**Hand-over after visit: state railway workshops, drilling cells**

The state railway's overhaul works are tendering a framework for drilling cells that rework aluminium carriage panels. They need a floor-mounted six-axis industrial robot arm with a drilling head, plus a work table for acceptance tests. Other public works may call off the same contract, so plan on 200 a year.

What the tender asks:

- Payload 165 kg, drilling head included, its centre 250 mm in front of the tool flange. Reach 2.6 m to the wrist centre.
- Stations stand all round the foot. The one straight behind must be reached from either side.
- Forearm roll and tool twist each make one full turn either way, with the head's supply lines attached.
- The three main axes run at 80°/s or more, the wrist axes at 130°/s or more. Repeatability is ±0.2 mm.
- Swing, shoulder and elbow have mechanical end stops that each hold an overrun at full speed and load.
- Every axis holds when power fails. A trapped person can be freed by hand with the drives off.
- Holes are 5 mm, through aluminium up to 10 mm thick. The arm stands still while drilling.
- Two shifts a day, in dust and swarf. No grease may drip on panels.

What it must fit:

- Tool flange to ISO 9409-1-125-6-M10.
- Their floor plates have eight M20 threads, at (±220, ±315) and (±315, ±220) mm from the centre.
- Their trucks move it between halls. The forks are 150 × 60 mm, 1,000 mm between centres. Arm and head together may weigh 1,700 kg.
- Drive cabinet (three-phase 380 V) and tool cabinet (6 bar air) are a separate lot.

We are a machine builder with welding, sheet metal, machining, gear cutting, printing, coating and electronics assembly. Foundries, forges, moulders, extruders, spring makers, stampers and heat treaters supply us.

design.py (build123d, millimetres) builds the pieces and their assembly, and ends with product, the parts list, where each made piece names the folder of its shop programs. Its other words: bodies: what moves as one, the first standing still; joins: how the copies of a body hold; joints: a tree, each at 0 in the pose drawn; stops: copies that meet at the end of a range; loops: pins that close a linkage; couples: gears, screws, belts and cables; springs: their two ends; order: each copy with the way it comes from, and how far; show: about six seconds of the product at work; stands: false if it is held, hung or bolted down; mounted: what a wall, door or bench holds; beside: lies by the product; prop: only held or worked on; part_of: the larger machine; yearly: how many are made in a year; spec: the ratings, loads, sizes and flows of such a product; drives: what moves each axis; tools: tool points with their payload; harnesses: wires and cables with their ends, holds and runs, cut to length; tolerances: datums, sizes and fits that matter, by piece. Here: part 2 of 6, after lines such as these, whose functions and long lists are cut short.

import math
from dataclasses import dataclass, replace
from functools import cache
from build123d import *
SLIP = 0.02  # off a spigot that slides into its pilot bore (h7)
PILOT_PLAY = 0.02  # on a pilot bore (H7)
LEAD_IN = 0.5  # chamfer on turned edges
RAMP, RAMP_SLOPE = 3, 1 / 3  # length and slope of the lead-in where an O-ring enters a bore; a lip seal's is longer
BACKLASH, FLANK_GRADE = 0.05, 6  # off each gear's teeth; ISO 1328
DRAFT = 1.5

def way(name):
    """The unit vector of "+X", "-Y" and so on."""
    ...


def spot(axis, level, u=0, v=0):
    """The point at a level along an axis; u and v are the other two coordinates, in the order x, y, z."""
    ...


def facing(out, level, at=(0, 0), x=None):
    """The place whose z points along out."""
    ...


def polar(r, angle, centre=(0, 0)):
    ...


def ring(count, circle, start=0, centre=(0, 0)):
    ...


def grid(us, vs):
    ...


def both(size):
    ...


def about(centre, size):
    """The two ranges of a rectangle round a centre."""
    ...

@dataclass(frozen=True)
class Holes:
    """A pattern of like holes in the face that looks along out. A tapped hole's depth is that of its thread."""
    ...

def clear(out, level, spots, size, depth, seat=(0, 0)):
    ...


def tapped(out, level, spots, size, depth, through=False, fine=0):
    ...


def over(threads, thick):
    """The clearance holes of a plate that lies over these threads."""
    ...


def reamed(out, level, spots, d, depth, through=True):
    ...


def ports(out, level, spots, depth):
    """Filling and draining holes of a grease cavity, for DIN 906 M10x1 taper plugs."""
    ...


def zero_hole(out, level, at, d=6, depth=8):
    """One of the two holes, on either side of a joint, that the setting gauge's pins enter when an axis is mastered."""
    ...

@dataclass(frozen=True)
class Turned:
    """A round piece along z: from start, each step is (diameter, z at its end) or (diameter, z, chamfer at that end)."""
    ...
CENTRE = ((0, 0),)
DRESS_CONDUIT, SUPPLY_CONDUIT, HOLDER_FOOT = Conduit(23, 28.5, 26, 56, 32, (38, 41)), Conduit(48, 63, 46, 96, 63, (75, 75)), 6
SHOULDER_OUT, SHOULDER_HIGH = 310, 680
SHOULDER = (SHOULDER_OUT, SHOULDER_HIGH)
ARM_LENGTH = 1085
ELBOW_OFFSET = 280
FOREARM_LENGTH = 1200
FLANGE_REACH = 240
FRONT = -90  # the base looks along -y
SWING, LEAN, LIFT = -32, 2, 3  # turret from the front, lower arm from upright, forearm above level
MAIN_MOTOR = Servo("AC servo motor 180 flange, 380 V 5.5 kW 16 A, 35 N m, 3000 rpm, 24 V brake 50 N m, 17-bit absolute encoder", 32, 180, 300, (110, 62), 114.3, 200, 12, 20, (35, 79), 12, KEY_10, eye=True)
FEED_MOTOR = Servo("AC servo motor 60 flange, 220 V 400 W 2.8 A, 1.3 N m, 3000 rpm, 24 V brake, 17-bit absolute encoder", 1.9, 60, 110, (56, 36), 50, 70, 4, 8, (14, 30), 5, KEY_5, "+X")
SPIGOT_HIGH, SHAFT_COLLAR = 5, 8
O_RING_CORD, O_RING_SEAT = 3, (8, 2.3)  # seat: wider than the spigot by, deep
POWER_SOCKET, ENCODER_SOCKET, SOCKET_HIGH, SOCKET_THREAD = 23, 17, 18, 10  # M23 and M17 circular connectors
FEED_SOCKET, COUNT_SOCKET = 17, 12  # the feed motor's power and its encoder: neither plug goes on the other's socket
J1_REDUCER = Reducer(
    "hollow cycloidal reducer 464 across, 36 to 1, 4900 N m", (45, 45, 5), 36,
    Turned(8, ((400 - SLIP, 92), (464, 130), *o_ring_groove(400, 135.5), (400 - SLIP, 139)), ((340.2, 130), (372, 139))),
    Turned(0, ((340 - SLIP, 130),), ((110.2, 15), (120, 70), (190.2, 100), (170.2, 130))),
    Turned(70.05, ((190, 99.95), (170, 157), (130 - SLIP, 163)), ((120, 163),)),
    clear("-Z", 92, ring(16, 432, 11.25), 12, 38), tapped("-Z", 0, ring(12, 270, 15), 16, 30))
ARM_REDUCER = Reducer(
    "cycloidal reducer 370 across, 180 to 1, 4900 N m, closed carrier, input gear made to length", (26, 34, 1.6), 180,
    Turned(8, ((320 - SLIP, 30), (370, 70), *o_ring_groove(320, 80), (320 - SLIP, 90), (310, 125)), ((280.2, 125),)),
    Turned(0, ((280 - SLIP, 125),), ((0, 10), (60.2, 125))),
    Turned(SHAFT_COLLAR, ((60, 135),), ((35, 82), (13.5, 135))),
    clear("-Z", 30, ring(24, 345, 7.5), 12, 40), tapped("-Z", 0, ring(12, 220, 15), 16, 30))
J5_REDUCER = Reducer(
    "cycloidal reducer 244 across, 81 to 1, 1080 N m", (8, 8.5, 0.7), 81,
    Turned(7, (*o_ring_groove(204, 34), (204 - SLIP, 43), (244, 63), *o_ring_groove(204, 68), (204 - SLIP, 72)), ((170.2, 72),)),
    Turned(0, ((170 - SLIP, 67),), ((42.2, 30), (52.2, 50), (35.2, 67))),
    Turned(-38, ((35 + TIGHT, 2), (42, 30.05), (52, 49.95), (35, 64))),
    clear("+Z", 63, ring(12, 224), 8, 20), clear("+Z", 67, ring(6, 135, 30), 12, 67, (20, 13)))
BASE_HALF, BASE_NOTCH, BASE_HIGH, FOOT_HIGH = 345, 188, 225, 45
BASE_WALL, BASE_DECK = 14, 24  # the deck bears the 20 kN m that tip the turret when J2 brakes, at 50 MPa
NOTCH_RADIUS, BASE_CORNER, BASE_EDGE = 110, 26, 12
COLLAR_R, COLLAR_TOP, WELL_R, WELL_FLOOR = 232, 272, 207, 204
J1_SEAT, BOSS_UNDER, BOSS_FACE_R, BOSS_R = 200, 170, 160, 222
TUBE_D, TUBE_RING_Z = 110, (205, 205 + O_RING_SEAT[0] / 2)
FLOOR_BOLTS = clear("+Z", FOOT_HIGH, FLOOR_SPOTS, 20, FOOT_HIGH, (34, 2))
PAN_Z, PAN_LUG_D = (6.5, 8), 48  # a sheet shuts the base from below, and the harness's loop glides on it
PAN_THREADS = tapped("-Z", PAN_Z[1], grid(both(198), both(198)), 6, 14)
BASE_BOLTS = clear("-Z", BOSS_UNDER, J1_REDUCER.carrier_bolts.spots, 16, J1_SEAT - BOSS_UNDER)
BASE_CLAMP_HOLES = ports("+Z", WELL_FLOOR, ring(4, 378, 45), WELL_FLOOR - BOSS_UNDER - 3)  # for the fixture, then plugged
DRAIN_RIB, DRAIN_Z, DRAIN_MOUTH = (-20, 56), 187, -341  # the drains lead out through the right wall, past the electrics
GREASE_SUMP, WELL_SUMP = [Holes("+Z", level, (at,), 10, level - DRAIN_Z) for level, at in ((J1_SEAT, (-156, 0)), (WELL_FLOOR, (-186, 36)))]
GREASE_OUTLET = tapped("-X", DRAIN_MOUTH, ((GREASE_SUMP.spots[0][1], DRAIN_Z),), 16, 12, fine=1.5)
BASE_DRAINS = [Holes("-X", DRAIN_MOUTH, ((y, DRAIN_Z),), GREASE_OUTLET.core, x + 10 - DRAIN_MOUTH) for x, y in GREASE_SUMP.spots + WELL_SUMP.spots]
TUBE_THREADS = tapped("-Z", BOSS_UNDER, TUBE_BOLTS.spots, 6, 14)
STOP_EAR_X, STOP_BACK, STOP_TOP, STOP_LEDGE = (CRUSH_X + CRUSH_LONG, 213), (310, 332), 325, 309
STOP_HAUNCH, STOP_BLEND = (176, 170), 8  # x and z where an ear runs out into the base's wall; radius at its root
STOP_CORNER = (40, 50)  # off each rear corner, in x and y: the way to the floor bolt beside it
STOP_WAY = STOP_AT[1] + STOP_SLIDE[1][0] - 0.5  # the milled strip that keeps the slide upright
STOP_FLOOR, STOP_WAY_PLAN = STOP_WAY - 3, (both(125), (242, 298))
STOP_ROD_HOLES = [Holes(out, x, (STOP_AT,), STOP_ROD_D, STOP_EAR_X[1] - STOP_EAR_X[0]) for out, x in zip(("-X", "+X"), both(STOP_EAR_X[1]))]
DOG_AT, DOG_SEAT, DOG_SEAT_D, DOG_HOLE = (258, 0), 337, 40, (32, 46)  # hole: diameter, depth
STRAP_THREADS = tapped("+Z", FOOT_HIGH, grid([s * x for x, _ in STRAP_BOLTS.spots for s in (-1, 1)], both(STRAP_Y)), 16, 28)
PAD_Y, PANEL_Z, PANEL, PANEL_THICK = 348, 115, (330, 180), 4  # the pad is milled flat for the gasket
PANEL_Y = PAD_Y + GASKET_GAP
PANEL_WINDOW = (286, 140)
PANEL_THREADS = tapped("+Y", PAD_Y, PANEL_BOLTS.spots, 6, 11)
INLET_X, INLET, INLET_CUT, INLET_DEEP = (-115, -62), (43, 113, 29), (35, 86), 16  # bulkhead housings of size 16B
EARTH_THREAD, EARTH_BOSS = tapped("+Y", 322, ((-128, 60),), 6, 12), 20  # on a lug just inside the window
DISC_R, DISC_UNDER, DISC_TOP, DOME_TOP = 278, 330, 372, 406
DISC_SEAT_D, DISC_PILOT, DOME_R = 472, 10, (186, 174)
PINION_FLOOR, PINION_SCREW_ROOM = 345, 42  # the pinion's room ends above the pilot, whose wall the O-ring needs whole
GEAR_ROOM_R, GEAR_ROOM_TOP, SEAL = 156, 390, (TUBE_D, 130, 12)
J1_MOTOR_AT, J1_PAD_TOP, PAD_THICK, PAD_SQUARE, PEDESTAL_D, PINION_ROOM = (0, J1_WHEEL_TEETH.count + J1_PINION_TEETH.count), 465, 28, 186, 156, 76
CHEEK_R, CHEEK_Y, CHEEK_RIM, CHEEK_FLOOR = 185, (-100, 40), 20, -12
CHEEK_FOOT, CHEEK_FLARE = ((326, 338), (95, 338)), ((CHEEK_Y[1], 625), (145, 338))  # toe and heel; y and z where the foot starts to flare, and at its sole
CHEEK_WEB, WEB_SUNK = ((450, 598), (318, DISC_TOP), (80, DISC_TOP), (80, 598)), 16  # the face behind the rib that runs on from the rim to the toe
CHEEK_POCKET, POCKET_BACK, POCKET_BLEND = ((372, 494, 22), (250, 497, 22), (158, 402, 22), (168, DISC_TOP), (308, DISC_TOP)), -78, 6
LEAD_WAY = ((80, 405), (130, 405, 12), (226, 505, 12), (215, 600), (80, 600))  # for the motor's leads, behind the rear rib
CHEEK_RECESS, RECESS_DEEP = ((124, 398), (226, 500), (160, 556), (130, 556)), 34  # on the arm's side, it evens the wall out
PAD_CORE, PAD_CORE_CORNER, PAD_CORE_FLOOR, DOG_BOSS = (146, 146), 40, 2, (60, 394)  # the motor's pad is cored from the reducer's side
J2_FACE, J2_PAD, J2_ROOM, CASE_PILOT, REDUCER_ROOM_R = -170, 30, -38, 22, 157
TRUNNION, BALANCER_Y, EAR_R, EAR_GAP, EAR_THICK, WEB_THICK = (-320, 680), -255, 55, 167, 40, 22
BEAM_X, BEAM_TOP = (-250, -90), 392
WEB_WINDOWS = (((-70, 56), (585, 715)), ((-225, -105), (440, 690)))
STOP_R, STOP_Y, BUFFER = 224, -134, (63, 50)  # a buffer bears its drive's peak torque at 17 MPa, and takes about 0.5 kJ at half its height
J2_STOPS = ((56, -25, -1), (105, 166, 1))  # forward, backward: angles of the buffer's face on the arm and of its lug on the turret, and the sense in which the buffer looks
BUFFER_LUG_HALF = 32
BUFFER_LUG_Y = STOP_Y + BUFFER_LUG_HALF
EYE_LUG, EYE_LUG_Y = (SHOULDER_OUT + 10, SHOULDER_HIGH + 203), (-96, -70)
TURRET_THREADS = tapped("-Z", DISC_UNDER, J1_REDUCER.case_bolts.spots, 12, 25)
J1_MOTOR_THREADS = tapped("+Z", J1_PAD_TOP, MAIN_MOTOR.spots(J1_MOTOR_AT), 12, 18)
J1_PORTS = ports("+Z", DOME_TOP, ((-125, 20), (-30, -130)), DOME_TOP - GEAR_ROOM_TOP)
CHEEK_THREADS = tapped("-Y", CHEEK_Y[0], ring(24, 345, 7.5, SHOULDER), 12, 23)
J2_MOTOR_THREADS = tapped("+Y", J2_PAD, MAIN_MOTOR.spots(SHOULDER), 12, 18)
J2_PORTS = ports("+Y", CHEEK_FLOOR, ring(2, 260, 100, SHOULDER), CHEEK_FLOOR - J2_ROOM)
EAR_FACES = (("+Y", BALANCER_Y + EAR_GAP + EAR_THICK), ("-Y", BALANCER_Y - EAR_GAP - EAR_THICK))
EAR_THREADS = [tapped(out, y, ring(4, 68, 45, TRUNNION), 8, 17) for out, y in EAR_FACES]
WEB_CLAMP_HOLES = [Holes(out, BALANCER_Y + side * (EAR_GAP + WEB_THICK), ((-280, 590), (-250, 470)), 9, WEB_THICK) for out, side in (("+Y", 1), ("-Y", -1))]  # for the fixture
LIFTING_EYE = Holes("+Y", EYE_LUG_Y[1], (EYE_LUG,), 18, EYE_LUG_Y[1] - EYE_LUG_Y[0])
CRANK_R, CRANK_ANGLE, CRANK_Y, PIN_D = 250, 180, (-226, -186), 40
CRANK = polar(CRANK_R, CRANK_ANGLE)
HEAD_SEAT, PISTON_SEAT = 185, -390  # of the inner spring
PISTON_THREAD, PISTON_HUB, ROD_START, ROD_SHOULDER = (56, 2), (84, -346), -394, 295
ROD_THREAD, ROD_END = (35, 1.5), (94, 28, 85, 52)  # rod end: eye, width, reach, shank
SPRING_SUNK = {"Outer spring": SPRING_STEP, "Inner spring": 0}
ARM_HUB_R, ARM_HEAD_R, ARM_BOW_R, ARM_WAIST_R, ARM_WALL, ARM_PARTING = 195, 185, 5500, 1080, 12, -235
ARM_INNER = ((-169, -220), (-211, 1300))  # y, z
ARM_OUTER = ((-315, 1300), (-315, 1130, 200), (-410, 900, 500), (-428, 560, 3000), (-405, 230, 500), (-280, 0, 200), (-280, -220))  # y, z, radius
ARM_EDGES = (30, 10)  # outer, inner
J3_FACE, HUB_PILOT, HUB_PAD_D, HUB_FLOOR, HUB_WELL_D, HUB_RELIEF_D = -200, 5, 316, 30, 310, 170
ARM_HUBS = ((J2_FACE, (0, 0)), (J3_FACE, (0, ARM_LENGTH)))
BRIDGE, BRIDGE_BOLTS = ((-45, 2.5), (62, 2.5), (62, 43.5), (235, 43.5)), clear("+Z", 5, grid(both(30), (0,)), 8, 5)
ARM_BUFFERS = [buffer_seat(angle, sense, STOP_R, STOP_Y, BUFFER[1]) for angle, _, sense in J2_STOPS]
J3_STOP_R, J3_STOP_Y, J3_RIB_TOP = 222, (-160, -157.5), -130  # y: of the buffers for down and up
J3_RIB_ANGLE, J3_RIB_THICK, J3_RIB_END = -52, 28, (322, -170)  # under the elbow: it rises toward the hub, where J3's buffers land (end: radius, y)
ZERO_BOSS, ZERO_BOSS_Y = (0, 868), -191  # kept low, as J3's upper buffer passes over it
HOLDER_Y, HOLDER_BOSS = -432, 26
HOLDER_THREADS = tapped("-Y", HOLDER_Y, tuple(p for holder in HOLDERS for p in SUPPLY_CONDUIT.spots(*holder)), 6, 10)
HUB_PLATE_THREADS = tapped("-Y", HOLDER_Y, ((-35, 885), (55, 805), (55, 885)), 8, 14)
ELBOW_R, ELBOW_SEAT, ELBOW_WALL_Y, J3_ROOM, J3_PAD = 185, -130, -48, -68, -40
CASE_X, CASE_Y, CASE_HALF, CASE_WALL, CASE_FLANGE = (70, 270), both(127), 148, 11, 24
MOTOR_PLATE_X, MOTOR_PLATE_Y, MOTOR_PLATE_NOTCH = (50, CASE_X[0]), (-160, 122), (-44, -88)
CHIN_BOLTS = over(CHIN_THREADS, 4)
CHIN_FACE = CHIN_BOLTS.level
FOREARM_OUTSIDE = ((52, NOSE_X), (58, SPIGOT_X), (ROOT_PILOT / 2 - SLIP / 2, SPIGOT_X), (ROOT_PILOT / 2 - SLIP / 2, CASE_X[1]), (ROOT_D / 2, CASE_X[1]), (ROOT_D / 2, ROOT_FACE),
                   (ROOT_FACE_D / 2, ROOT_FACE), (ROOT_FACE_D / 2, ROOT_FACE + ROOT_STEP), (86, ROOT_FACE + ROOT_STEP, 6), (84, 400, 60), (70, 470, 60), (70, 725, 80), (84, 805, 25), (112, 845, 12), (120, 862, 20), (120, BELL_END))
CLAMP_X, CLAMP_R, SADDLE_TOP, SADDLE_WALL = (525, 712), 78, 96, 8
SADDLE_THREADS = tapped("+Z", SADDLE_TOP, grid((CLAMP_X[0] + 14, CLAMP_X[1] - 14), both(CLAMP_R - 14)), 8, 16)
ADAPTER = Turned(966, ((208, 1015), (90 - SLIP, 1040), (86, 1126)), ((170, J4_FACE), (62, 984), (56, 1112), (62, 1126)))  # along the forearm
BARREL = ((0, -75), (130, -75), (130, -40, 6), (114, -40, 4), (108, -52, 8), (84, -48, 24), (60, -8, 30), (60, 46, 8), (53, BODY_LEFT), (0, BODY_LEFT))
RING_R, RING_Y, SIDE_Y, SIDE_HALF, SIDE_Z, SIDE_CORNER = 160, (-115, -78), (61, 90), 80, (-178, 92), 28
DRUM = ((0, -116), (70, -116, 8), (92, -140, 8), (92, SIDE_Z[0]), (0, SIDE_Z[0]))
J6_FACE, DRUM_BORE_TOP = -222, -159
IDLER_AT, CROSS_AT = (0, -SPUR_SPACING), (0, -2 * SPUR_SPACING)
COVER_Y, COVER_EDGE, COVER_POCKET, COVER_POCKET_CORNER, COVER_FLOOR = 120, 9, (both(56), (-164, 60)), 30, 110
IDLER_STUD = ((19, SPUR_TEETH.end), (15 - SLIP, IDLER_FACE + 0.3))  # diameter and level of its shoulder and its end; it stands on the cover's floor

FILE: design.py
IDLER_THREAD, IDLER_WASHER = tapped("-Y", IDLER_STUD[1][1], (IDLER_AT,), 6, 12), (6.4, 18, 1.6)
COVER_PORTS = [ports(out, z, ((0, 101),), abs(z - inside)) for out, z, inside in zip(("-Z", "+Z"), SIDE_Z, COVER_POCKET[1])]
DRUM_PORTS = [ports(out, x, ((0, -150),), 66) for out, x in zip(("-X", "+X"), both(DRUM[-2][0]))]
HUB_RELIEF, COVER_SCALLOP = (32, 115), 66  # diameter and floor of the room for the spurs' hubs; diameter of the cuts that sink the corner screws
COVER_BOLTS = clear("+Y", COVER_Y, grid(both(63), (76, -162)) + grid(both(69), (-42,)), 6, COVER_Y - SIDE_Y[1], (14, 10))
COVER_THREADS = tapped("+Y", SIDE_Y[1], COVER_BOLTS.spots, 6, 12)
SIDE_DOWELS = reamed("+Y", SIDE_Y[1], grid(both(68), (38,)), 6, SIDE_Y[1] - SIDE_Y[0])
COVER_DOWELS = reamed("-Y", SIDE_Y[1], SIDE_DOWELS.spots, 6, 9, False)
ROUND_COVER = Turned(0, ((244, 14), (206, 22, 5)), ((204 + PILOT_PLAY, 9.5), (176, 12), (0, 22)), (204, 0, RAMP))
ROUND_COVER_BOLTS = clear("+Z", ROUND_COVER.outside[0][1], J5_REDUCER.case_bolts.spots, 8, ROUND_COVER.outside[0][1])
ROUND_COVER_PORT = ports("+Z", ROUND_COVER.end, CENTRE, 10)
TOOL_FLANGE = Turned(-4, ((50 - SLIP, 0), (142, 6), (160, FLANGE_REACH + J6_FACE)), ((30, 10), (80, FLANGE_REACH + J6_FACE)))  # ISO 9409-1-125-6-M10
FLANGE_BOLTS = clear("+Z", TOOL_FLANGE.end, ring(6, 102, -15), 10, TOOL_FLANGE.end, (17.5, 11))
FLANGE_THREADS = tapped("+Z", TOOL_FLANGE.end, ring(6, 125), 10, TOOL_FLANGE.end, True)
FLANGE_DOWEL = reamed("+Z", TOOL_FLANGE.end, (polar(62.5, 90),), 10, 10, False)

# Mastering: each pair lines up with the turret to the front, the lower arm upright, the forearm level and the flange down. One pin passes through those of J1 and J2
ZERO_HOLES = {
    "base": zero_hole("+Z", STOP_LEDGE, (178, 187), 10, 15), "disc": reamed("+Z", DISC_TOP, ((-187, 178),), 10, DISC_TOP - DISC_UNDER - 5),
    "web": reamed("+Y", BALANCER_Y + EAR_GAP + WEB_THICK, ((SHOULDER_OUT - 210, SHOULDER_HIGH),), 10, 99), "crank": zero_hole("+Y", CRANK_Y[1], (-210, 0), 10, 12),
    "arm": zero_hole("+Y", ZERO_BOSS_Y, ZERO_BOSS, 10, 12), "elbow": zero_hole("-Z", -ELBOW_R, (0, -80), 10, 12),
    "bell": zero_hole("+Z", FOREARM_OUTSIDE[-1][0], (900, 0)), "adapter": zero_hole("+Y", ADAPTER.outside[0][0] / 2, (0, 984)),
    "barrel": zero_hole("+Z", BARREL[1][0], (0, -62)), "ring": zero_hole("+Z", RING_R, (0, -90)),
    "drum": zero_hole("-X", -DRUM[-2][0], (0, -168)), "flange": zero_hole("-X", -TOOL_FLANGE.outside[-1][0] / 2, (0, 12)),
}

# ---------------------------------------------------------------- boxes on the forearm: x, half width, z

BOX_SHEET, BOX_LIP = 2, 28
FRONT_BOX = ((390, 780), 100, (SADDLE_TOP + 6, 205))
REAR_BOX = ((-68, 290), 130, (CASE_HALF + 20, 282))
CARRIER_X, CARRIER_HALF, CARRIER_THICK = (330, 765), 85, FRONT_BOX[2][0] - SADDLE_TOP
# An ear of the carrier holds the head's conduit off the forearm, so that its slack swings clear of the box
CARRIER_EAR, CARRIER_EAR_WIDE, CARRIER_BEND, CARRIER_HOLDER = (-286, -24), 60, 8, ((520, 16), -10)  # y and z of its tip; place and heading of the holder
CARRIER_HOLDER_THREADS = tapped("-Y", CARRIER_EAR[0], DRESS_CONDUIT.spots(*CARRIER_HOLDER), 6, CARRIER_THICK, True)
POSTS, POST_BOSS = [Turned(0, ((20, long),), ((9, long),)) for long in (20, 45)], 26  # on the gear case's flange, and on its shoulders in front
POST_THREADS = [tapped("+Z", ELBOW_OFFSET + REAR_BOX[2][0] - post.end, spots, 8, 16) for post, spots in zip(POSTS, (grid((83,), (-75, 100)), grid((245,), both(75))))]
REGULATORS = ((530, 140), (425, 150))  # x, z on the front box's left side
REGULATOR, REGULATOR_THREADS = 40, tapped("-Y", 0, grid(both(11), (0,)), 5, 10)
REGULATOR_BOLTS = clear("-Y", FRONT_BOX[1] - BOX_SHEET, tuple((x + u, z) for x, z in REGULATORS for u, _ in REGULATOR_THREADS.spots), 5, BOX_SHEET)
FRONT_BOX_BOLTS = over(SADDLE_THREADS, FRONT_BOX[2][0] + BOX_SHEET - SADDLE_TOP)
REAR_BOX_BOLTS = [clear("+Z", REAR_BOX[2][0] + BOX_SHEET, threads.spots, 8, BOX_SHEET) for threads in POST_THREADS]
TAPPING_PILOT, GLAND_HIGH = 3.3, 30
BOX_GLAND = ("-Y", -REAR_BOX[1], (40, 228))
BOX_SOCKETS, SOCKET_Y = {"spindle": (POWER_SOCKET, -46), "feed": (FEED_SOCKET, -15), "count": (COUNT_SOCKET, 12)}, 112  # size and x, under the box
SOCKET_NECK, SOCKET_COLLAR = {POWER_SOCKET: 20, FEED_SOCKET: 16, COUNT_SOCKET: 16}, {POWER_SOCKET: 0, FEED_SOCKET: 2, COUNT_SOCKET: 2}
SOCKET_MOUTH = {d: collar + SOCKET_THREAD + 0.3 for d, collar in SOCKET_COLLAR.items()}
BLIND_GROMMETS = (("+X", FRONT_BOX[0][1], (35, 150)), ("+X", REAR_BOX[0][1], (87, 228)))
BOX_GROMMETS, GROMMET_HOLE = (("+Y", FRONT_BOX[1], (735, 175)), ("-X", FRONT_BOX[0][0], (20, 160)), *(("-Y", -REAR_BOX[1], (x, 240)) for x in (235, 200))), 14
BOX_HOLDERS = [("+Z", FRONT_BOX[2][1], at, heading) for at, heading in (((425, 35), -60), ((448, -60), -95))]  # face, level, place, heading
DRYER, DRYER_AT = (130, 50, 50), (590, 0)
DRYER_BOLTS = clear("-Z", FRONT_BOX[2][0] - 6, grid((DRYER_AT[0] - 45, DRYER_AT[0] + 45), (DRYER_AT[1],)), 5, 8)
EARTH_STUD, BOX_EARTHS = Turned(0, ((7.5, 1.2), (6, 12))), (("+Z", REAR_BOX[2][0] + BOX_SHEET, (10, -20)), ("-Z", REAR_BOX[2][0], (-10, -55)))  # welded on, inside and out, and masked
VALVE, VALVE_AT = (30, 100, 30), (-148, 55)
VALVE_THREADS = tapped("+X", CHIN_FACE, grid((VALVE_AT[0],), (VALVE_AT[1] - 42, VALVE_AT[1] - 4)), 4, CHIN_BOLTS.depth, True)
DRYER_THREADS = tapped("-Z", FRONT_BOX[2][0] + BOX_SHEET, DRYER_BOLTS.spots, 5, 10)

# ---------------------------------------------------------------- drilling head: square to the base, origin at the wrist's centre

PLATE, COVER_SHEET = 20, 1.5
HEAD_TOP_X, HEAD_HALF, HEAD_UNDER, HEAD_FOOT, FLOOR_THICK = (-190, 112), 148, -FLANGE_REACH - PLATE, -975, 10
RIB_X, SPINE_X = (-136, 75), (75, 75 + PLATE)
RIB_Y = HEAD_HALF - PLATE / 2
WHITE_X, HEAD_PLATE_HALF, HEAD_PLATE_CORNER = -140, 152, 10
LOWER_BOX = ((72, 356), (-247, 295), (-993, -652))
UPPER_BOX = ((114, 352), (-243, -24), (-652, -268))
SPINDLE_AT, SPINDLE_SQUARE, SPINDLE_Z = (215, -135), 120, (-960, -720)
SPINDLE_SOCKET = facing("+Y", SPINDLE_AT[1] + SPINDLE_SQUARE / 2 + SOCKET_HIGH, (SPINDLE_AT[0], SPINDLE_Z[1] - 60))
CHUCK_Z, DRILL_TIP, DRILL_D, DRILL_GRIP = (-1158, -1056), -1222, 5, 22
CHUCK_THREAD = tapped("+Z", CHUCK_Z[1], CENTRE, 12.7, 18, True, 1.27)  # 1/2-20 UNF
FEED_Y, FEED_Z, FEED_WIDE, CARRIAGE_Z, FEED_LEAD, FEED_TRAVEL = -80, (-750, -450), 100, -655, 10, (-30, 70)
FEED_SCREW_X, SLIDE_X = 128, (143, 155)
SLIDE_GROOVE, SLIDE_RIBS, SLIDE_RIB_X = (SPINDLE_AT[1] - SPINDLE_SQUARE / 2 - SLIP, SPINDLE_AT[1] + SPINDLE_SQUARE / 2 + SLIP), (-205, -60), 181  # a channel that locates the spindle
SLIDE_PLATE, SLIDE_CORNER = ((SLIDE_RIBS[0], FEED_Y + 45), (SPINDLE_Z[0] + 20, CARRIAGE_Z + 40)), 6
FAN_COWL, FAN_D, SPINDLE_DUCTS = 28, 100, Holes("+Z", SPINDLE_Z[1], grid(*about(SPINDLE_AT, (92, 92))), 16, SPINDLE_Z[1] - SPINDLE_Z[0])  # the fan blows down the corners
VENTS, VENT = grid((145, 215, 285), range(-800, -699, 14)), (56, 6)  # its air comes in through the cover's back
COVER_BEND = 25  # inside radius of the yellow covers' front corners
CENTRING_RING = Turned(-6, ((TOOL_FLANGE.bores[-1] - SLIP, 7.9),), ((64, 7.9),))
HEAD_FRAME_SPOTS = grid((-115, 30), both(RIB_Y)) + grid((sum(SPINE_X) / 2,), both(105))
HEAD_TOP_BOLTS = clear("+Z", -FLANGE_REACH, HEAD_FRAME_SPOTS, 8, PLATE)
HEAD_FLOOR_BOLTS = clear("-Z", HEAD_FOOT - FLOOR_THICK, HEAD_FRAME_SPOTS, 8, FLOOR_THICK)
SPINE_BOLTS = clear("+X", SPINE_X[1], grid(both(RIB_Y), (-920, -620, -315)), 8, PLATE)
FEED_BOLTS = clear("+X", SPINE_X[1] + 8, grid((FEED_Y - 25, FEED_Y + 25), (-722, -520)), 6, 8)
FEED_THREADS = tapped("+X", SPINE_X[1], FEED_BOLTS.spots, 6, PLATE, True)
SLIDE_BOLTS = clear("+X", SLIDE_X[1], grid((FEED_Y - 30, FEED_Y + 30), (CARRIAGE_Z - 28, CARRIAGE_Z + 28)), 6, SLIDE_X[1] - SLIDE_X[0])
CARRIAGE_THREADS = tapped("+X", SLIDE_X[0], SLIDE_BOLTS.spots, 6, 10)
CARRIAGE_DOWELS = reamed("+X", SLIDE_X[0], grid((FEED_Y - 30, FEED_Y + 30), (CARRIAGE_Z,)), 6, 8, False)
SLIDE_DOWEL = reamed("+X", SLIDE_X[1], CARRIAGE_DOWELS.spots[1:], 6, SLIDE_X[1] - SLIDE_X[0])
SLIDE_SLOT = 9  # its length: the second dowel only keeps the plate from turning
RAIL_DOWELS = reamed("+X", SPINE_X[1], grid((FEED_Y - FEED_WIDE / 2 - 3,), (-722, -520)), 6, PLATE)  # the rail's reference edge lies against them
SPINE_DOWELS = reamed("+Z", HEAD_UNDER, grid((sum(SPINE_X) / 2,), both(80)), 8, 11, False)
HEAD_TOP_DOWELS = reamed("+Z", -FLANGE_REACH, SPINE_DOWELS.spots, 8, PLATE)
SPINDLE_BOLTS = clear("-X", SLIDE_X[0], grid((SPINDLE_AT[1] - 30, SPINDLE_AT[1] + 30), (-920, -840)), 8, SLIDE_X[1] - SLIDE_X[0])
SPINDLE_THREADS = tapped("-X", SLIDE_X[1], SPINDLE_BOLTS.spots, 8, 15)
FEED_MOTOR_THREADS = tapped("+Z", FEED_Z[1], FEED_MOTOR.spots((FEED_SCREW_X, FEED_Y)), 4, 10)
HEAD_EARTH = tapped("+X", SPINE_X[1], ((70, -860),), 6, 13)
WHITE_SPOTS = grid((58,), (-900, -580, -340))  # x, z
WHITE_BOLTS = [clear(out, side * (HEAD_HALF + COVER_SHEET), WHITE_SPOTS, 5, COVER_SHEET) for out, side in (("-Y", -1), ("+Y", 1))]
HEAD_FLANGE_BOLTS = clear("-Z", HEAD_UNDER, FLANGE_THREADS.spots, 10, PLATE)  # ISO 9409-1-125-6-M10
HEAD_DOWEL = reamed("-Z", HEAD_UNDER, tuple((x, -y) for x, y in FLANGE_DOWEL.spots), FLANGE_DOWEL.d, PLATE)
FRAME_ENDS = (("+Z", HEAD_UNDER), ("-Z", HEAD_FOOT))
SPINE_THREADS = [tapped(out, z, HEAD_FRAME_SPOTS[4:], 8, 18) for out, z in FRAME_ENDS]
RIB_WINDOWS, RIB_WINDOW_X, RIB_WINDOW_CORNER = ((-935, -635), (-605, -300)), (-106, 39), 25
RIB_THREADS = [*(tapped(out, z, tuple((x, 0) for x, _ in HEAD_FRAME_SPOTS[:4:2]), 8, 18) for out, z in FRAME_ENDS),
               tapped("+X", RIB_X[1], tuple((0, z) for _, z in SPINE_BOLTS.spots[:3]), 8, 18), tapped("+Y", PLATE / 2, WHITE_SPOTS, 5, PLATE, True)]
COLUMN_GAP, HEAD_GLAND = HEAD_HALF + 3, (165, 60)
STAY_X, STAY_SPAN, STAY_Z, STAY_SHEET, STAY_TOE = 190, 106, (-943, -862), 5, 28
STAY_WALLS = (LOWER_BOX[1][0] + COVER_SHEET, LOWER_BOX[1][1] - COVER_SHEET)
STAY_FOOT_BOLTS = clear("+Z", HEAD_FOOT + STAY_SHEET, grid(both(STAY_SPAN / 2), (STAY_TOE,)), 6, STAY_SHEET)
STAY_FACE_THREADS = tapped("-Y", 0, grid(both(STAY_SPAN / 2), STAY_Z), 5, STAY_SHEET, True)
STAY_XS = (STAY_X - STAY_SPAN / 2, STAY_X + STAY_SPAN / 2)
STAY_THREADS = tapped("+Z", HEAD_FOOT, grid(STAY_XS, (STAY_WALLS[0] + STAY_TOE, STAY_WALLS[1] - STAY_TOE)), 6, FLOOR_THICK, True)
LOWER_COVER_BOLTS = [clear(out, y, grid(STAY_XS, STAY_Z), 5, COVER_SHEET) for out, y in zip(("-Y", "+Y"), LOWER_BOX[1])]
CLEAT_X, CLEAT_Y, CLEAT_SPAN, CLEAT_RISE, CLEAT_SHEET = 208, -138, 86, 30, 5
CLEAT_THREADS = tapped("-Y", 0, grid(both(CLEAT_SPAN / 2), (CLEAT_RISE,)), 5, CLEAT_SHEET, True)
UPPER_COVER_BOLTS = [clear(out, level, grid((u - CLEAT_SPAN / 2, u + CLEAT_SPAN / 2), (UPPER_BOX[2][0] + CLEAT_RISE,)), 5, COVER_SHEET)
                     for out, level, u in (("-Y", UPPER_BOX[1][0], CLEAT_X), ("+X", UPPER_BOX[0][1], CLEAT_Y))]

# ---------------------------------------------------------------- work table

TABLE_X, TABLE_Y, TABLE_HIGH, TABLE_TOP, TABLE_TUBE, TABLE_RAIL, TABLE_SEAM = (-803, -197), (-1797, -1247), 868, 8, 80, 155, 4
SHEET_X, SHEET_THICK, SHEET_PITCH = (-665, -322), 10, (30, 40)
TABLE_WINDOW = ((-640, -350), (-1600, -1340))  # where the drill comes through
TABLE_THREADS = tapped("+Z", TABLE_HIGH, grid((-635, -490, -345), (-1772, -1277)), 8, 14)
SHEET_BOLTS = over(TABLE_THREADS, SHEET_THICK)

# ---------------------------------------------------------------- frames of the links

WORLD = Location()
TURRET = Rot(0, 0, FRONT + SWING)
ARM = TURRET * Pos(SHOULDER_OUT, 0, SHOULDER_HIGH) * Rot(0, LEAN, 0)
ELBOW = ARM * Pos(0, 0, ARM_LENGTH) * Rot(0, -LEAN - LIFT, 0)
FOREARM = ELBOW * Pos(0, 0, ELBOW_OFFSET)
WRIST = FOREARM * Pos(FOREARM_LENGTH, 0, 0)
HAND = WRIST * Rot(0, LIFT, 0)
HEAD = Pos(WRIST.position)
CRANK_NOW = Vector(polar(CRANK_R, CRANK_ANGLE - LEAN, SHOULDER)) - Vector(TRUNNION)
BALANCER = TURRET * Pos(TRUNNION[0], BALANCER_Y, TRUNNION[1]) * Rot(0, 90 - math.degrees(math.atan2(CRANK_NOW.Y, CRANK_NOW.X)), 0)
ROD_OUT = CRANK_NOW.length - ROD_END[2] - ROD_SHOULDER
SPRING_FITTED = {name: round(HEAD_SEAT - PISTON_SEAT - ROD_OUT + 2 * sunk, 2) for name, sunk in SPRING_SUNK.items()}
DRILL_SPOT = (WRIST.position.X + SPINDLE_AT[0], WRIST.position.Y + SPINDLE_AT[1])

# ---------------------------------------------------------------- what holds the harness

TIE_SHEET, TIE_BEND, TIE_WIDE, TIE_HIGH = 5, 7.5, 30, 95
TIE_BOLTS = clear("+Z", TIE_SHEET, grid((24, 46), (0,)), 6, TIE_SHEET)
TIES = {"riser": ("+Y", BALANCER_Y + EAR_GAP + WEB_THICK, (-20, 545), "-X"),
        "web": ("-Y", BALANCER_Y + EAR_GAP, (20, 505), "+X"), "motors": ("-X", MOTOR_PLATE_X[0], (-142, 85), "+Z"), "head": ("+X", SPINE_X[1], (-15, -720), "+Y"),
        "J2 leads": ("+Y", CHEEK_FLOOR, (190, 600), "+Z"), "J3 leads": ("+Y", ELBOW_WALL_Y, (-155, 20), "+X")}  # face, level, place, way of the foot
# A fin on the connector plate carries the base's clip and the screens' clamp, so that both are closed outside and go in with the plate
FIN_X = (sum(INLET_X) / 2 - TIE_SHEET / 2, sum(INLET_X) / 2 + TIE_SHEET / 2)
FIN = ((PANEL_Y, 68), (PANEL_Y, 165), (335, 165, 6), (270, 103, 30), (125, 103, 6), (125, 68, 6))  # y, z
FIN_CLIP, FIN_CLAMP = [tapped("-X", FIN_X[0], (at,), 6, TIE_SHEET, True) for at in ((140, 90), (235, 92))]
SCREEN_CLAMP = 28  # bare and tinned, round the servo cables' screens, which are folded back over their jackets
LEAD_HIGH = 215
TIE_THREAD, LEAD_THREAD = [tapped("-X", 0, ((0, z),), 6, TIE_SHEET, True) for z in (52, LEAD_HIGH - 28)]
LEAD_BAR_THREADS, LEAD_BAR_X, LEAD_BAR_Y = tapped("+Z", ELBOW_OFFSET + CASE_HALF, grid((82,), (52, 68)), 6, 9), (-140, 95), 60
LEAD_BAR_CLIP = tapped("+Z", LEAD_BAR_THREADS.level + TIE_SHEET, ((-108, LEAD_BAR_Y),), 6, TIE_SHEET, True)
BRIDGE_CLIP = tapped("+Z", BRIDGE[-1][1] + TIE_SHEET / 2, ((BRIDGE[-1][0] - 25, 0),), 6, TIE_SHEET, True)
CLIP_BAND, CLIP_LINER, CLIP_LEGS, CLIP_REACH = (15, 1), 1.8, 2.2, {d: d / 2 + 8.5 for d in (12, 15, 20, 26, 28, 32, 63)}  # rubber-lined P-clips, DIN 3016: from the screw to the loop of each size
OUTRIGGER_SHEET, OUTRIGGER_BEND, OUTRIGGER_WIDE = 8, 15, 40  # 155 MPa under 250 N at the tip
SHOULDER_RIG_THREADS = tapped("+Z", DISC_TOP, ((105, -228), (140, -208)), 8, DISC_TOP - DISC_UNDER - 5, True)
SHOULDER_RIG = ((78, -222, 8), (150, -182, 8), (195, -300, 20), (232, -373, 10), (242, -373), (242, -403), (225, -403, 20), (150, -385, 20), (140, -300, 20))
ELBOW_RIG = ((210, CASE_Y[0] - OUTRIGGER_SHEET / 2), (115, CASE_Y[0] - OUTRIGGER_SHEET / 2), (115, -350))
SHOULDER_RIG_TIP = (262, -388)
SHOULDER_RIG_CLIPS = (tapped("+Z", DISC_TOP + OUTRIGGER_SHEET, ((170, -320),), 6, OUTRIGGER_SHEET, True),
                      tapped("+X", SHOULDER_RIG_TIP[0] + OUTRIGGER_SHEET / 2, ((SHOULDER_RIG_TIP[1], DISC_TOP - 36),), 6, OUTRIGGER_SHEET, True))
ELBOW_RIG_THREADS = tapped("-Y", CASE_Y[0], ((150, 340), (190, 340)), 8, 13)
ELBOW_RIG_CLIP = tapped("-X", ELBOW_RIG[1][0] - OUTRIGGER_SHEET / 2, ((-332, ELBOW_RIG_THREADS.spots[0][1]),), 6, OUTRIGGER_SHEET, True)
ELBOW_RIG_PAD = (70, 30)  # on the gear case's shoulder: long, high


def tie_threads(name):
    out, level, at, foot = TIES[name]
    along = [c for c, k in zip(way(foot), "XYZ") if k != out[-1]]
    return tapped(out, level, tuple((at[0] + along[0] * s, at[1] + along[1] * s) for s, _ in TIE_BOLTS.spots), 6, 10)


# ================================================================ features


def outline(corners):
    """A sketch through (u, v) or (u, v, radius) corners."""
    with BuildSketch(mode=Mode.PRIVATE) as sketch:
        turning = sum(a[0] * b[1] - a[1] * b[0] for a, b in zip(corners, [*corners[1:], corners[0]]))
        Polygon(*[c[:2] for c in (corners if turning > 0 else corners[::-1])], align=None)
        for u, v, radius in [c for c in corners if len(c) > 2]:
            fillet(sketch.vertices().sort_by_distance((u, v, 0))[0], radius)
    return sketch.sketch


def oblong(us, vs, radius=0):
    corners = [(us[0], vs[0]), (us[1], vs[0]), (us[1], vs[1]), (us[0], vs[1])]
    return outline([(*c, radius) for c in corners] if radius else corners)


def touch(point, centre, r, side):
    """Where a line from the point touches the circle; side 1 or -1 picks the tangent."""
    du, dv = point[0] - centre[0], point[1] - centre[1]
    return polar(r, math.degrees(math.atan2(dv, du) + side * math.acos(r / math.hypot(du, dv))), centre)


def teardrop(centre, r, corners):
    """A circle drawn out along its tangents to corners that run anticlockwise."""
    with BuildSketch(mode=Mode.PRIVATE) as sketch:
        add(outline([centre, touch(corners[0], centre, r, -1), *corners, touch(corners[-1], centre, r, 1)]))
        with Locations(centre):
            Circle(r)
    return sketch.sketch


def prism(sketch, axis, span, mode=Mode.ADD):
    """Extrudes a sketch between two levels of an axis."""
    plane = {"X": Plane.YZ.offset(span[0]), "Y": Plane.XZ.offset(-span[0]), "Z": Plane.XY.offset(span[0])}[axis]
    return extrude(plane * sketch, span[1] - span[0], dir=way(axis), mode=mode)


def block(xs, ys, zs, radius=0, mode=Mode.ADD):
    """A box between ranges, with all its edges rounded."""
    box = Solid.make_box(xs[1] - xs[0], ys[1] - ys[0], zs[1] - zs[0], Plane((xs[0], ys[0], zs[0])))
    return add(box.fillet(radius, box.edges()) if radius else box, mode=mode)


def boss(d, axis, span, at=(0, 0), mode=Mode.ADD):
    return add(Solid.make_cylinder(d / 2, abs(span[1] - span[0]), Plane(facing(axis, min(span), at))), mode=mode)


def bore(d, axis, span, at=(0, 0)):
    return boss(d, axis, span, at, Mode.SUBTRACT)


def spin(corners, axis="Z", at=(0, 0), mode=Mode.ADD):
    """Revolves (r, level) corners about an axis."""
    return revolve(facing(axis, 0, at) * (Plane.XZ * outline(corners)), Axis(spot(axis, 0, *at), way(axis)), mode=mode)


def turn(size):
    return spin(size.profile() + size.profile(inner=True)[::-1])


def drill(*patterns):
    """Cuts hole patterns. Under a blind thread the tap drill runs on for three pitches."""
    for holes in patterns:
        steps = [holes.seat] * bool(holes.seat[0]) + [(holes.d, holes.depth)]
        if holes.kind == "tapped" and not holes.through:
            steps.append((holes.core, holes.depth + 3 * holes.pitch))
        if holes.kind == "reamed" and not holes.through:
            steps[-1] = (holes.d, holes.depth + 0.8)
        corners, z = [(0, 0)], 0
        for d, depth in steps:
            corners, z = corners + [(d / 2, z), (d / 2, -depth)], -depth
        tool = spin(corners + [(0, z)], mode=Mode.PRIVATE)
        add([place * tool for place in holes.places()], mode=Mode.SUBTRACT)


def pilot(d, depth, out, level, at=(0, 0), sealed=False):
    """A seat for a spigot or bearing, with its lead-in; a sealed one takes an O-ring over a ramp."""
    wide, long = (RAMP * RAMP_SLOPE, RAMP) if sealed else (LEAD_IN, LEAD_IN)
    tool = spin([(0, 0), (d / 2 + wide, 0), (d / 2, -long), (d / 2, -depth), (0, -depth)], mode=Mode.PRIVATE)
    add(facing(out, level, at) * tool, mode=Mode.SUBTRACT)


def motor_seat(motor, out, level, at=(0, 0)):
    """The pilot bore for a motor's spigot, with a step for its O-ring."""
    inward = -1 if out[0] == "+" else 1
    bore(motor.spigot + O_RING_SEAT[0], out[-1], (level, level + inward * O_RING_SEAT[1]), at)
    pilot(motor.spigot + PILOT_PLAY, SPIGOT_HIGH, out, level + inward * O_RING_SEAT[1], at)


def fold(path, thick, axis, span, radius=0):
    """Bent sheet: path is its middle line, with square bends; their inside radius is one thickness unless it is given, for all or at a corner."""
    points, radii = [Vector(p[:2]) for p in path], [(*p, radius or thick)[2] for p in path[1:]]
    runs = [(b - a).normalized() for a, b in zip(points, points[1:])]
    lefts = [Vector(-r.Y, r.X) * thick / 2 for r in runs]
    sides = []
    for s in (1, -1):
        bends = [(*tuple(p + (m + n) * s)[:2], r + thick * (s * a.cross(b).Z < 0)) for p, r, m, n, a, b in zip(points[1:], radii, lefts, lefts[1:], runs, runs[1:])]
        sides.append([tuple(points[0] + lefts[0] * s)[:2], *bends, tuple(points[-1] + lefts[-1] * s)[:2]])
    return prism(outline(sides[0] + sides[1][::-1]), axis, span)


def keyway(key, d, span):
    """A hub's keyway, toward +x."""
    block((0, d / 2 + key.in_hub), both(key.width / 2), span, mode=Mode.SUBTRACT)


def groove(d, floor, axis, span):
    """A groove in a round face of diameter d, outside or inside."""
    rim = d / 2 + math.copysign(1, d - floor)
    spin([(floor / 2, span[0]), (rim, span[0]), (rim, span[1]), (floor / 2, span[1])], axis, mode=Mode.SUBTRACT)


def key_place(key, d, z):
    return facing("+X", d / 2 - key.in_shaft, (0, z), "+Z")


def keyseat(key, d, z):
    """A shaft's closed keyway, toward +x."""
    with BuildSketch(key_place(key, d, z), mode=Mode.PRIVATE) as slot:
        SlotOverall(key.length, key.width)
    extrude(slot.sketch, key.height, mode=Mode.SUBTRACT)


def half_tooth(count, module, r, backlash=BACKLASH):
    """Half the angle, in degrees, that an involute tooth covers at radius r."""
    pressure, pitch_r = math.radians(20), count * module / 2
    here = math.acos(min(1, pitch_r * math.cos(pressure) / r))
    return math.degrees((math.pi * module / 2 - backlash) / (2 * pitch_r) + math.tan(pressure) - pressure - math.tan(here) + here)


def cut_teeth(teeth):
    """Cuts the gaps of a spur gear; a tooth stands on +x."""
    count, module = teeth.count, teeth.module
    root, tip = module * (count / 2 - 1.25), module * (count / 2 + 1.1)
    foot = max(root, module * count / 2 * math.cos(math.radians(20)))
    radii = (foot, (foot + tip) / 2 - 0.1 * module, tip)
    near = [polar(r, half_tooth(count, module, r)) for r in radii]
    far = [polar(r, 360 / count - half_tooth(count, module, r)) for r in radii]
    floor = [tuple(Vector(p) * root / foot)[:2] for p in (near[0], far[0])] if foot > root else []
    with BuildSketch(mode=Mode.PRIVATE) as gap:
        with BuildLine():
            ThreePointArc(*near)
            ThreePointArc(*far)
            Polyline(near[0], *floor, far[0])
            Polyline(near[-1], polar(tip + module, 180 / count), far[-1])
        make_face()
    tool = prism(gap.sketch, "Z", (teeth.start, teeth.end), Mode.PRIVATE)
    with PolarLocations(0, count):
        add(tool, mode=Mode.SUBTRACT)


def turned(size, *patterns):
    with BuildPart() as piece:
        turn(size)
        drill(*patterns)
    return piece.part


def ground_shaft(size):
    with BuildPart() as shaft:
        spin([(size.bore / 2, size.start), *size.profile(), (size.bore / 2, size.end)])
    return shaft.part


def gear(blank, teeth, key=None, *patterns):
    with BuildPart() as piece:
        turn(blank)
        cut_teeth(teeth)
        if key:
            keyway(key, round(blank.inside[-1][0]), (blank.start, blank.end))
        drill(*patterns)
    return piece.part


def tube(d, inside, span):
    with BuildPart() as piece:
        boss(d, "Z", span)
        bore(inside, "Z", span)
    return piece.part


# ================================================================ castings


def base_plan(inset=0):
    half, notch = BASE_HALF - inset, BASE_NOTCH - inset
    quarter = [(half, notch, BASE_CORNER - inset), (notch, notch, NOTCH_RADIUS + inset), (notch, half, BASE_CORNER - inset)]
    return outline([(*tuple(Vector(x, y).rotate(Axis.Z, 90 * k))[:2], r) for k in range(4) for x, y, r in quarter])

@cache
def base_casting():
    with BuildPart() as room:
        extrude(base_plan(BASE_WALL), BASE_HIGH - BASE_DECK, taper=DRAFT)
        fillet(room.edges().group_by(Axis.Z)[-1], 5)
        spin([(0, BOSS_UNDER), (BOSS_FACE_R, BOSS_UNDER), (BOSS_FACE_R + 3, BOSS_UNDER + 3), (BOSS_R, BOSS_UNDER + 3, 8), (BOSS_R + 12, BASE_HIGH), (0, BASE_HIGH)], mode=Mode.SUBTRACT)
        prism(oblong(DRAIN_RIB, (BOSS_UNDER + 3, BASE_HIGH), 8), "X", (-BASE_HALF, -WELL_R), Mode.SUBTRACT)
    with BuildPart() as pedestal:  # of J1's stop
        side, back = STOP_EAR_X[1], STOP_BACK[1]
        plan = [(side, STOP_EAR_X[0] + 5), (side, back - STOP_CORNER[1]), (side - STOP_CORNER[0], back)]
        prism(outline([(s * x, y, 10) for s in (1, -1) for x, y in plan[::s]]), "Z", (STOP_HAUNCH[1], STOP_TOP))
        flank = [STOP_HAUNCH, (side, BASE_HIGH), (side, STOP_TOP)]
        prism(outline([(s * x, z) for s in (1, -1) for x, z in flank[::s]]), "Y", (0, back), Mode.INTERSECT)
        block(both(STOP_EAR_X[0]), (0, STOP_BACK[0]), (STOP_FLOOR, STOP_TOP + 2 * STOP_BLEND), STOP_BLEND, Mode.SUBTRACT)
        prism(oblong(*STOP_WAY_PLAN, 8), "Z", (STOP_FLOOR, STOP_WAY))
        bore(2 * COLLAR_R + 10, "Z", (COLLAR_TOP - 5, STOP_TOP))
        bore(2 * DOG_AT[0] + DOG_SEAT_D + 6, "Z", (STOP_LEDGE, STOP_TOP))  # the dog's way
    with BuildPart() as base:
        extrude(base_plan(), BASE_HIGH, taper=DRAFT)
        fillet(base.edges().group_by(Axis.Z)[-1], BASE_EDGE)
        with BuildSketch():  # feet
            RectangleRounded(2 * BASE_HALF - 4, 2 * BASE_HALF - 4, 10)
        extrude(amount=FOOT_HIGH, taper=DRAFT)
        spin([(0, BASE_HIGH - 1), (COLLAR_R + 20, BASE_HIGH - 1), (COLLAR_R + 2, BASE_HIGH + 10, 12), (COLLAR_R, COLLAR_TOP, 3), (0, COLLAR_TOP)])
        prism(oblong(*about((0, PANEL_Z), PANEL), 8), "Y", (PAD_Y - 15, PAD_Y))
        add(pedestal.part)
        add(room.part, mode=Mode.SUBTRACT)
        block(STOP_WAY_PLAN[0], (COLLAR_R + 6, STOP_BACK[0]), (BOSS_UNDER, STOP_FLOOR - BASE_DECK), 12, Mode.SUBTRACT)
        spin([(0, WELL_FLOOR), (WELL_R, WELL_FLOOR, 4), (WELL_R + 3, COLLAR_TOP), (0, COLLAR_TOP)], mode=Mode.SUBTRACT)
        bore(TUBE_D - 10, "Z", (BOSS_UNDER, WELL_FLOOR))
        prism(oblong(*about((0, PANEL_Z), PANEL_WINDOW), 10), "Y", (PAD_Y - 40, PAD_Y), Mode.SUBTRACT)
        (_, reach), zs = about(EARTH_THREAD.spots[0], (EARTH_BOSS + 6, EARTH_BOSS + 6))
        prism(oblong((BASE_WALL / 2 - BASE_NOTCH, reach), zs, 6), "Y", (EARTH_THREAD.level - 22, EARTH_THREAD.level - 3))
        boss(EARTH_BOSS, "Y", (EARTH_THREAD.level - 3, EARTH_THREAD.level), EARTH_THREAD.spots[0])
        for at in PAN_THREADS.spots:
            boss(PAN_LUG_D, "Z", (PAN_Z[1] - 3, FOOT_HIGH - 10), at)
    return base.part


def make_base():
    with BuildPart() as base:
        add(base_casting())
        pilot(J1_REDUCER.hub, WELL_FLOOR - J1_SEAT, "+Z", WELL_FLOOR)
        pilot(TUBE_D + PILOT_PLAY, J1_SEAT - BOSS_UNDER, "-Z", BOSS_UNDER, sealed=True)
        for at in PAN_THREADS.spots:
            bore(PAN_LUG_D + 2, "Z", (0, PAN_Z[1]), at)
        drill(FLOOR_BOLTS, STRAP_THREADS, BASE_BOLTS, BASE_CLAMP_HOLES, TUBE_THREADS, PANEL_THREADS, EARTH_THREAD, PAN_THREADS,
              GREASE_SUMP, WELL_SUMP, *BASE_DRAINS, GREASE_OUTLET, *STOP_ROD_HOLES, ZERO_HOLES["base"])
    return base.part


def stop_lug(sense):
    """The lug on the turret that a buffer of the arm meets."""
    tip = 18 if sense > 0 else 35  # the rear one leaves a way to the crank pin's screw
    with BuildPart() as lug:
        for root, long, span in ((CHEEK_R + 6, 110, (STOP_Y - 31, CHEEK_Y[0] + 5)), (CHEEK_R - 15, 136, (CHEEK_Y[0] + 5, CHEEK_Y[0] + 25))):
            prism(outline([(root, 0), (STOP_R + BUFFER_LUG_HALF + 2, 0, 5), (STOP_R + BUFFER_LUG_HALF - 2, tip * sense, 10), (root, long * sense)]), "Y", span)
    return lug.part


@cache
def turret_casting():
    (toe, heel), (knee, (wide, sole)) = CHEEK_FOOT, CHEEK_FLARE
    beside = outline([(CHEEK_Y[1], 900), (*knee, 200), (wide, sole - 1), (200, sole - 1), (200, 900)])
    with BuildPart() as web:
        prism(Pos(-WEB_SUNK, 0) * beside, "X", (0, 600))
        prism(outline(CHEEK_WEB), "Y", (0, 200), Mode.INTERSECT)
    with BuildPart() as cheek:
        prism(teardrop(SHOULDER, CHEEK_R, [(*heel, 10), (*toe, 30)]), "Y", (CHEEK_Y[0], wide))
        prism(beside, "X", (0, 600), Mode.SUBTRACT)
        fillet([e for e in cheek.edges() if e.bounding_box().min.Y > CHEEK_Y[1] - 1 and not (e.geom_type == GeomType.LINE and e.bounding_box().size.X > 250)], 8)
        spin([(0, CHEEK_FLOOR), (CHEEK_R - CHEEK_RIM - 4, CHEEK_FLOOR, 10), (CHEEK_R - CHEEK_RIM + 4, 120), (0, 120)], "Y", SHOULDER, Mode.SUBTRACT)
        add(web.part, mode=Mode.SUBTRACT)
        prism(outline(CHEEK_POCKET), "Y", (POCKET_BACK, wide + 10), Mode.SUBTRACT)
        fillet(cheek.edges(Select.LAST).filter_by(lambda e: e.bounding_box().min.Y > CHEEK_Y[1] and (e @ 0.5).Z > DISC_TOP + 1), POCKET_BLEND)
        boss(DOG_BOSS[0], "Z", (DISC_TOP, DOG_BOSS[1]), DOG_AT)
        prism(outline([(*c, 14) for c in CHEEK_RECESS]), "Y", (CHEEK_Y[0], CHEEK_Y[0] + RECESS_DEEP), Mode.SUBTRACT)
        prism(outline(LEAD_WAY), "Y", (CHEEK_FLOOR, wide + 10), Mode.SUBTRACT)
        prism(oblong(*about(SHOULDER, (PAD_SQUARE, PAD_SQUARE)), 18), "Y", (CHEEK_FLOOR, J2_PAD))
    with BuildPart() as turret:
        spin([(0, DISC_UNDER), (DISC_SEAT_D / 2, DISC_UNDER), (DISC_SEAT_D / 2, DISC_UNDER + 5), (DISC_R, DISC_UNDER + 5, 8), (DISC_R, DISC_TOP, 12), (DOME_R[0], DISC_TOP, 10), (DOME_R[1], DOME_TOP, 14), (0, DOME_TOP)])
        ledge = Plane.XZ.rotated((0, 0, 42)) * outline([(DISC_R - 28, DISC_TOP + 1), (DISC_R - 24, DISC_TOP - 14, 5), (DISC_R + 1, DISC_TOP - 14), (DISC_R + 1, DISC_TOP + 1)])
        revolve(ledge, Axis.Z, 55, mode=Mode.SUBTRACT)
        add(cheek.part)
        for _, angle, sense in J2_STOPS:
            add(Pos(SHOULDER_OUT, 0, SHOULDER_HIGH) * Rot(0, -angle, 0) * stop_lug(sense))
        prism(teardrop(EYE_LUG, 26, [(EYE_LUG[0] - 50, EYE_LUG[1] - 36), (EYE_LUG[0] + 45, EYE_LUG[1] - 36)]), "Y", EYE_LUG_Y)
        boss(PEDESTAL_D, "Z", (DISC_TOP - 20, J1_PAD_TOP - 1), J1_MOTOR_AT)
        prism(oblong(*about(J1_MOTOR_AT, (PAD_SQUARE, PAD_SQUARE)), 18), "Z", (J1_PAD_TOP - PAD_THICK, J1_PAD_TOP))
        inner, outer = BALANCER_Y + EAR_GAP, BALANCER_Y - EAR_GAP  # the fork that carries the balancer
        prism(teardrop(TRUNNION, EAR_R, [(BEAM_X[0], DISC_TOP - 15), (150, DISC_TOP - 15), (150, 765)]), "Y", (inner, inner + WEB_THICK))
        for window in WEB_WINDOWS:
            prism(oblong(*window, 40), "Y", (inner, inner + WEB_THICK), Mode.SUBTRACT)
        prism(teardrop(TRUNNION, EAR_R, [(BEAM_X[0], DISC_UNDER + 8, 8), (BEAM_X[1] + 25, DISC_UNDER + 8, 8)]), "Y", (outer - WEB_THICK, outer))
        prism(oblong(BEAM_X, (DISC_UNDER + 10, BEAM_TOP), 10), "Y", (outer - 10, inner + 10))
        prism(oblong((BEAM_X[0] + 8, BEAM_X[1]), (DISC_UNDER + 18, DISC_UNDER + 40), 8), "Y", (EAR_FACES[1][1], outer - 1))  # rests on the fixture
        for (_, face), start in zip(EAR_FACES, (inner, outer)):
            boss(2 * EAR_R - 14, "Y", (start, face), TRUNNION)
            bore(PIN_D - 6, "Y", (start, face), TRUNNION)
        spin([(0, DISC_UNDER), (GEAR_ROOM_R + 2, DISC_UNDER), (GEAR_ROOM_R, GEAR_ROOM_TOP, 6), (0, GEAR_ROOM_TOP)], mode=Mode.SUBTRACT)
        bore(PINION_ROOM, "Z", (PINION_FLOOR, J1_PAD_TOP), J1_MOTOR_AT)
        bore(PINION_SCREW_ROOM, "Z", (DISC_UNDER, PINION_FLOOR), J1_MOTOR_AT)
        bore(TUBE_D + 10, "Z", (DISC_UNDER, DOME_TOP))
        spin([(0, CHEEK_Y[0]), (REDUCER_ROOM_R, CHEEK_Y[0]), (REDUCER_ROOM_R, J2_ROOM, 4), (0, J2_ROOM)], "Y", SHOULDER, Mode.SUBTRACT)
        prism(oblong(*about(SHOULDER, PAD_CORE), PAD_CORE_CORNER), "Y", (J2_ROOM, PAD_CORE_FLOOR), Mode.SUBTRACT)
        bore(PINION_ROOM, "Y", (J2_ROOM, J2_PAD), SHOULDER)
    return turret.part


def make_turret():
    with BuildPart() as turret:
        add(turret_casting())
        pilot(J1_REDUCER.body, DISC_PILOT, "-Z", DISC_UNDER, sealed=True)
        pilot(SEAL[1], SEAL[2], "-Z", GEAR_ROOM_TOP)
        bore(DOG_SEAT_D, "Z", (DISC_UNDER + 1, DOG_SEAT), DOG_AT)
        pilot(*DOG_HOLE, "-Z", DOG_SEAT, DOG_AT)
        pilot(ARM_REDUCER.body, CASE_PILOT, "-Y", CHEEK_Y[0], SHOULDER, sealed=True)
        motor_seat(MAIN_MOTOR, "+Z", J1_PAD_TOP, J1_MOTOR_AT)
        motor_seat(MAIN_MOTOR, "+Y", J2_PAD, SHOULDER)
        for out, face in EAR_FACES:
            pilot(PIN_D, EAR_THICK, out, face, TRUNNION)
        drill(TURRET_THREADS, CHEEK_THREADS, J1_MOTOR_THREADS, J2_MOTOR_THREADS, J1_PORTS, J2_PORTS, *EAR_THREADS, *WEB_CLAMP_HOLES, LIFTING_EYE,
              SHOULDER_RIG_THREADS, tie_threads("riser"), tie_threads("web"), tie_threads("J2 leads"), ZERO_HOLES["disc"], ZERO_HOLES["web"])
    return turret.part


def arm_side(inset):
    """The lower arm from the side: two round ends, a bowed front and a hollow back."""
    hub, head = ARM_HUB_R - inset, ARM_HEAD_R - inset
    ends = (Vector(0, 0), Vector(0, ARM_LENGTH))

    def flank(r):
        near, far = abs(r - hub), abs(r - head)
        z = (near**2 - far**2 + ARM_LENGTH**2) / (2 * ARM_LENGTH)
        centre = Vector(-math.sqrt(near**2 - z**2), z)
        return [centre + (p - centre).normalized() * abs(r) for p in (ends[0], Vector(0, z), ends[1])]

    front, back = flank(ARM_BOW_R - inset), flank(-ARM_WAIST_R - inset)
    with BuildSketch(Plane.XZ.offset(-ARM_PARTING), mode=Mode.PRIVATE) as side:
        with BuildLine():
            ThreePointArc(*front)
            ThreePointArc(front[-1], (0, ARM_LENGTH + head), back[-1])
            ThreePointArc(*back[::-1])
            ThreePointArc(back[0], (0, -hub), front[0])
        make_face()
    return side.sketch


@cache
def arm_body(inset=0):
    with BuildPart() as body:
        for reach in (-220, 70):
            loft([arm_side(inset), Pos(0, reach, 0) * arm_side(inset + abs(reach) * math.tan(math.radians(DRAFT)))], ruled=True)
        prism(outline([(y - inset, z) for y, z in ARM_INNER] + [(y + inset, *rest) for y, *rest in ARM_OUTER]), "X", both(300), Mode.INTERSECT)
        for side, radius in zip((-1, 1), ARM_EDGES):
            skin = [e for f in body.faces() if side * f.normal_at().Y > 0.5 for e in f.edges()]
            fillet([e for e in skin if sum(e.is_same(other) for other in skin) == 1], max(radius - inset, 5))
    return body.part


@cache
def arm_room():
    with BuildPart() as room:
        add(arm_body(ARM_WALL))
        block(both(300), (-500, 0), (105, ARM_LENGTH - 105), mode=Mode.INTERSECT)
        for y, at in ARM_HUBS:
            floor = y - HUB_FLOOR - 2
            bore(HUB_WELL_D + 30, "Y", (floor, 0), at)
            spin([(0, floor), (HUB_WELL_D / 2 - 5, floor, 8), (HUB_WELL_D / 2 + 5, -460), (0, -460)], "Y", at)
    return room.part


@cache
def arm_casting():
    with BuildPart() as arm:
        add(arm_body())
        for y, at in ARM_HUBS:
            boss(HUB_PAD_D, "Y", (y - 20, y + HUB_PILOT), at)
        prism(teardrop(CRANK, 48, [polar(175, CRANK_ANGLE + 35), polar(175, CRANK_ANGLE - 35)]), "Y", CRANK_Y)
        rib = outline([(262, -190), (290, -190), (286, -140, 6), (265, -140, 6)])
        revolve(Rot(0, -J2_STOPS[0][0], 0) * rib, Axis((0, 0, 0), (0, -1, 0)), 44)
        corners = [(seat * Pos(sense * u, 0)).position for seat, (*_, sense) in zip(ARM_BUFFERS, J2_STOPS) for u in both(BUFFER_LUG_HALF)]
        prism(outline([(p.X, p.Z) for p in corners]), "Y", (-190, BUFFER_LUG_Y))  # one lug between J2's buffers
        (tip, low), high = J3_RIB_END, J3_RIB_TOP
        near, far = J3_STOP_R - BUFFER_LUG_HALF, J3_STOP_R + BUFFER_LUG_HALF
        stop_rib = outline([(near, -208), (tip, -208), (tip, low, 6), (far + 6, low, 3), (far, high, 4), (near, high, 4)])
        add(Pos(0, 0, ARM_LENGTH) * Rot(0, -J3_RIB_ANGLE, 0) * prism(stop_rib, "Z", both(J3_RIB_THICK / 2), Mode.PRIVATE))
        prism(teardrop(ZERO_BOSS, 23, [(x, ZERO_BOSS[1] + 29, 5) for x in (27, -27)]), "Y", (-210, ZERO_BOSS_Y))
        for at in HOLDER_THREADS.spots + HUB_PLATE_THREADS.spots:
            spin([(0, -385), (HOLDER_BOSS / 2 + 2, -385), (HOLDER_BOSS / 2, HOLDER_Y, 2), (0, HOLDER_Y)], "Y", at)
        add(arm_room(), mode=Mode.SUBTRACT)
        for y, at in ARM_HUBS:
            bore(HUB_RELIEF_D, "Y", (y - 6, y + HUB_PILOT), at)
    return arm.part
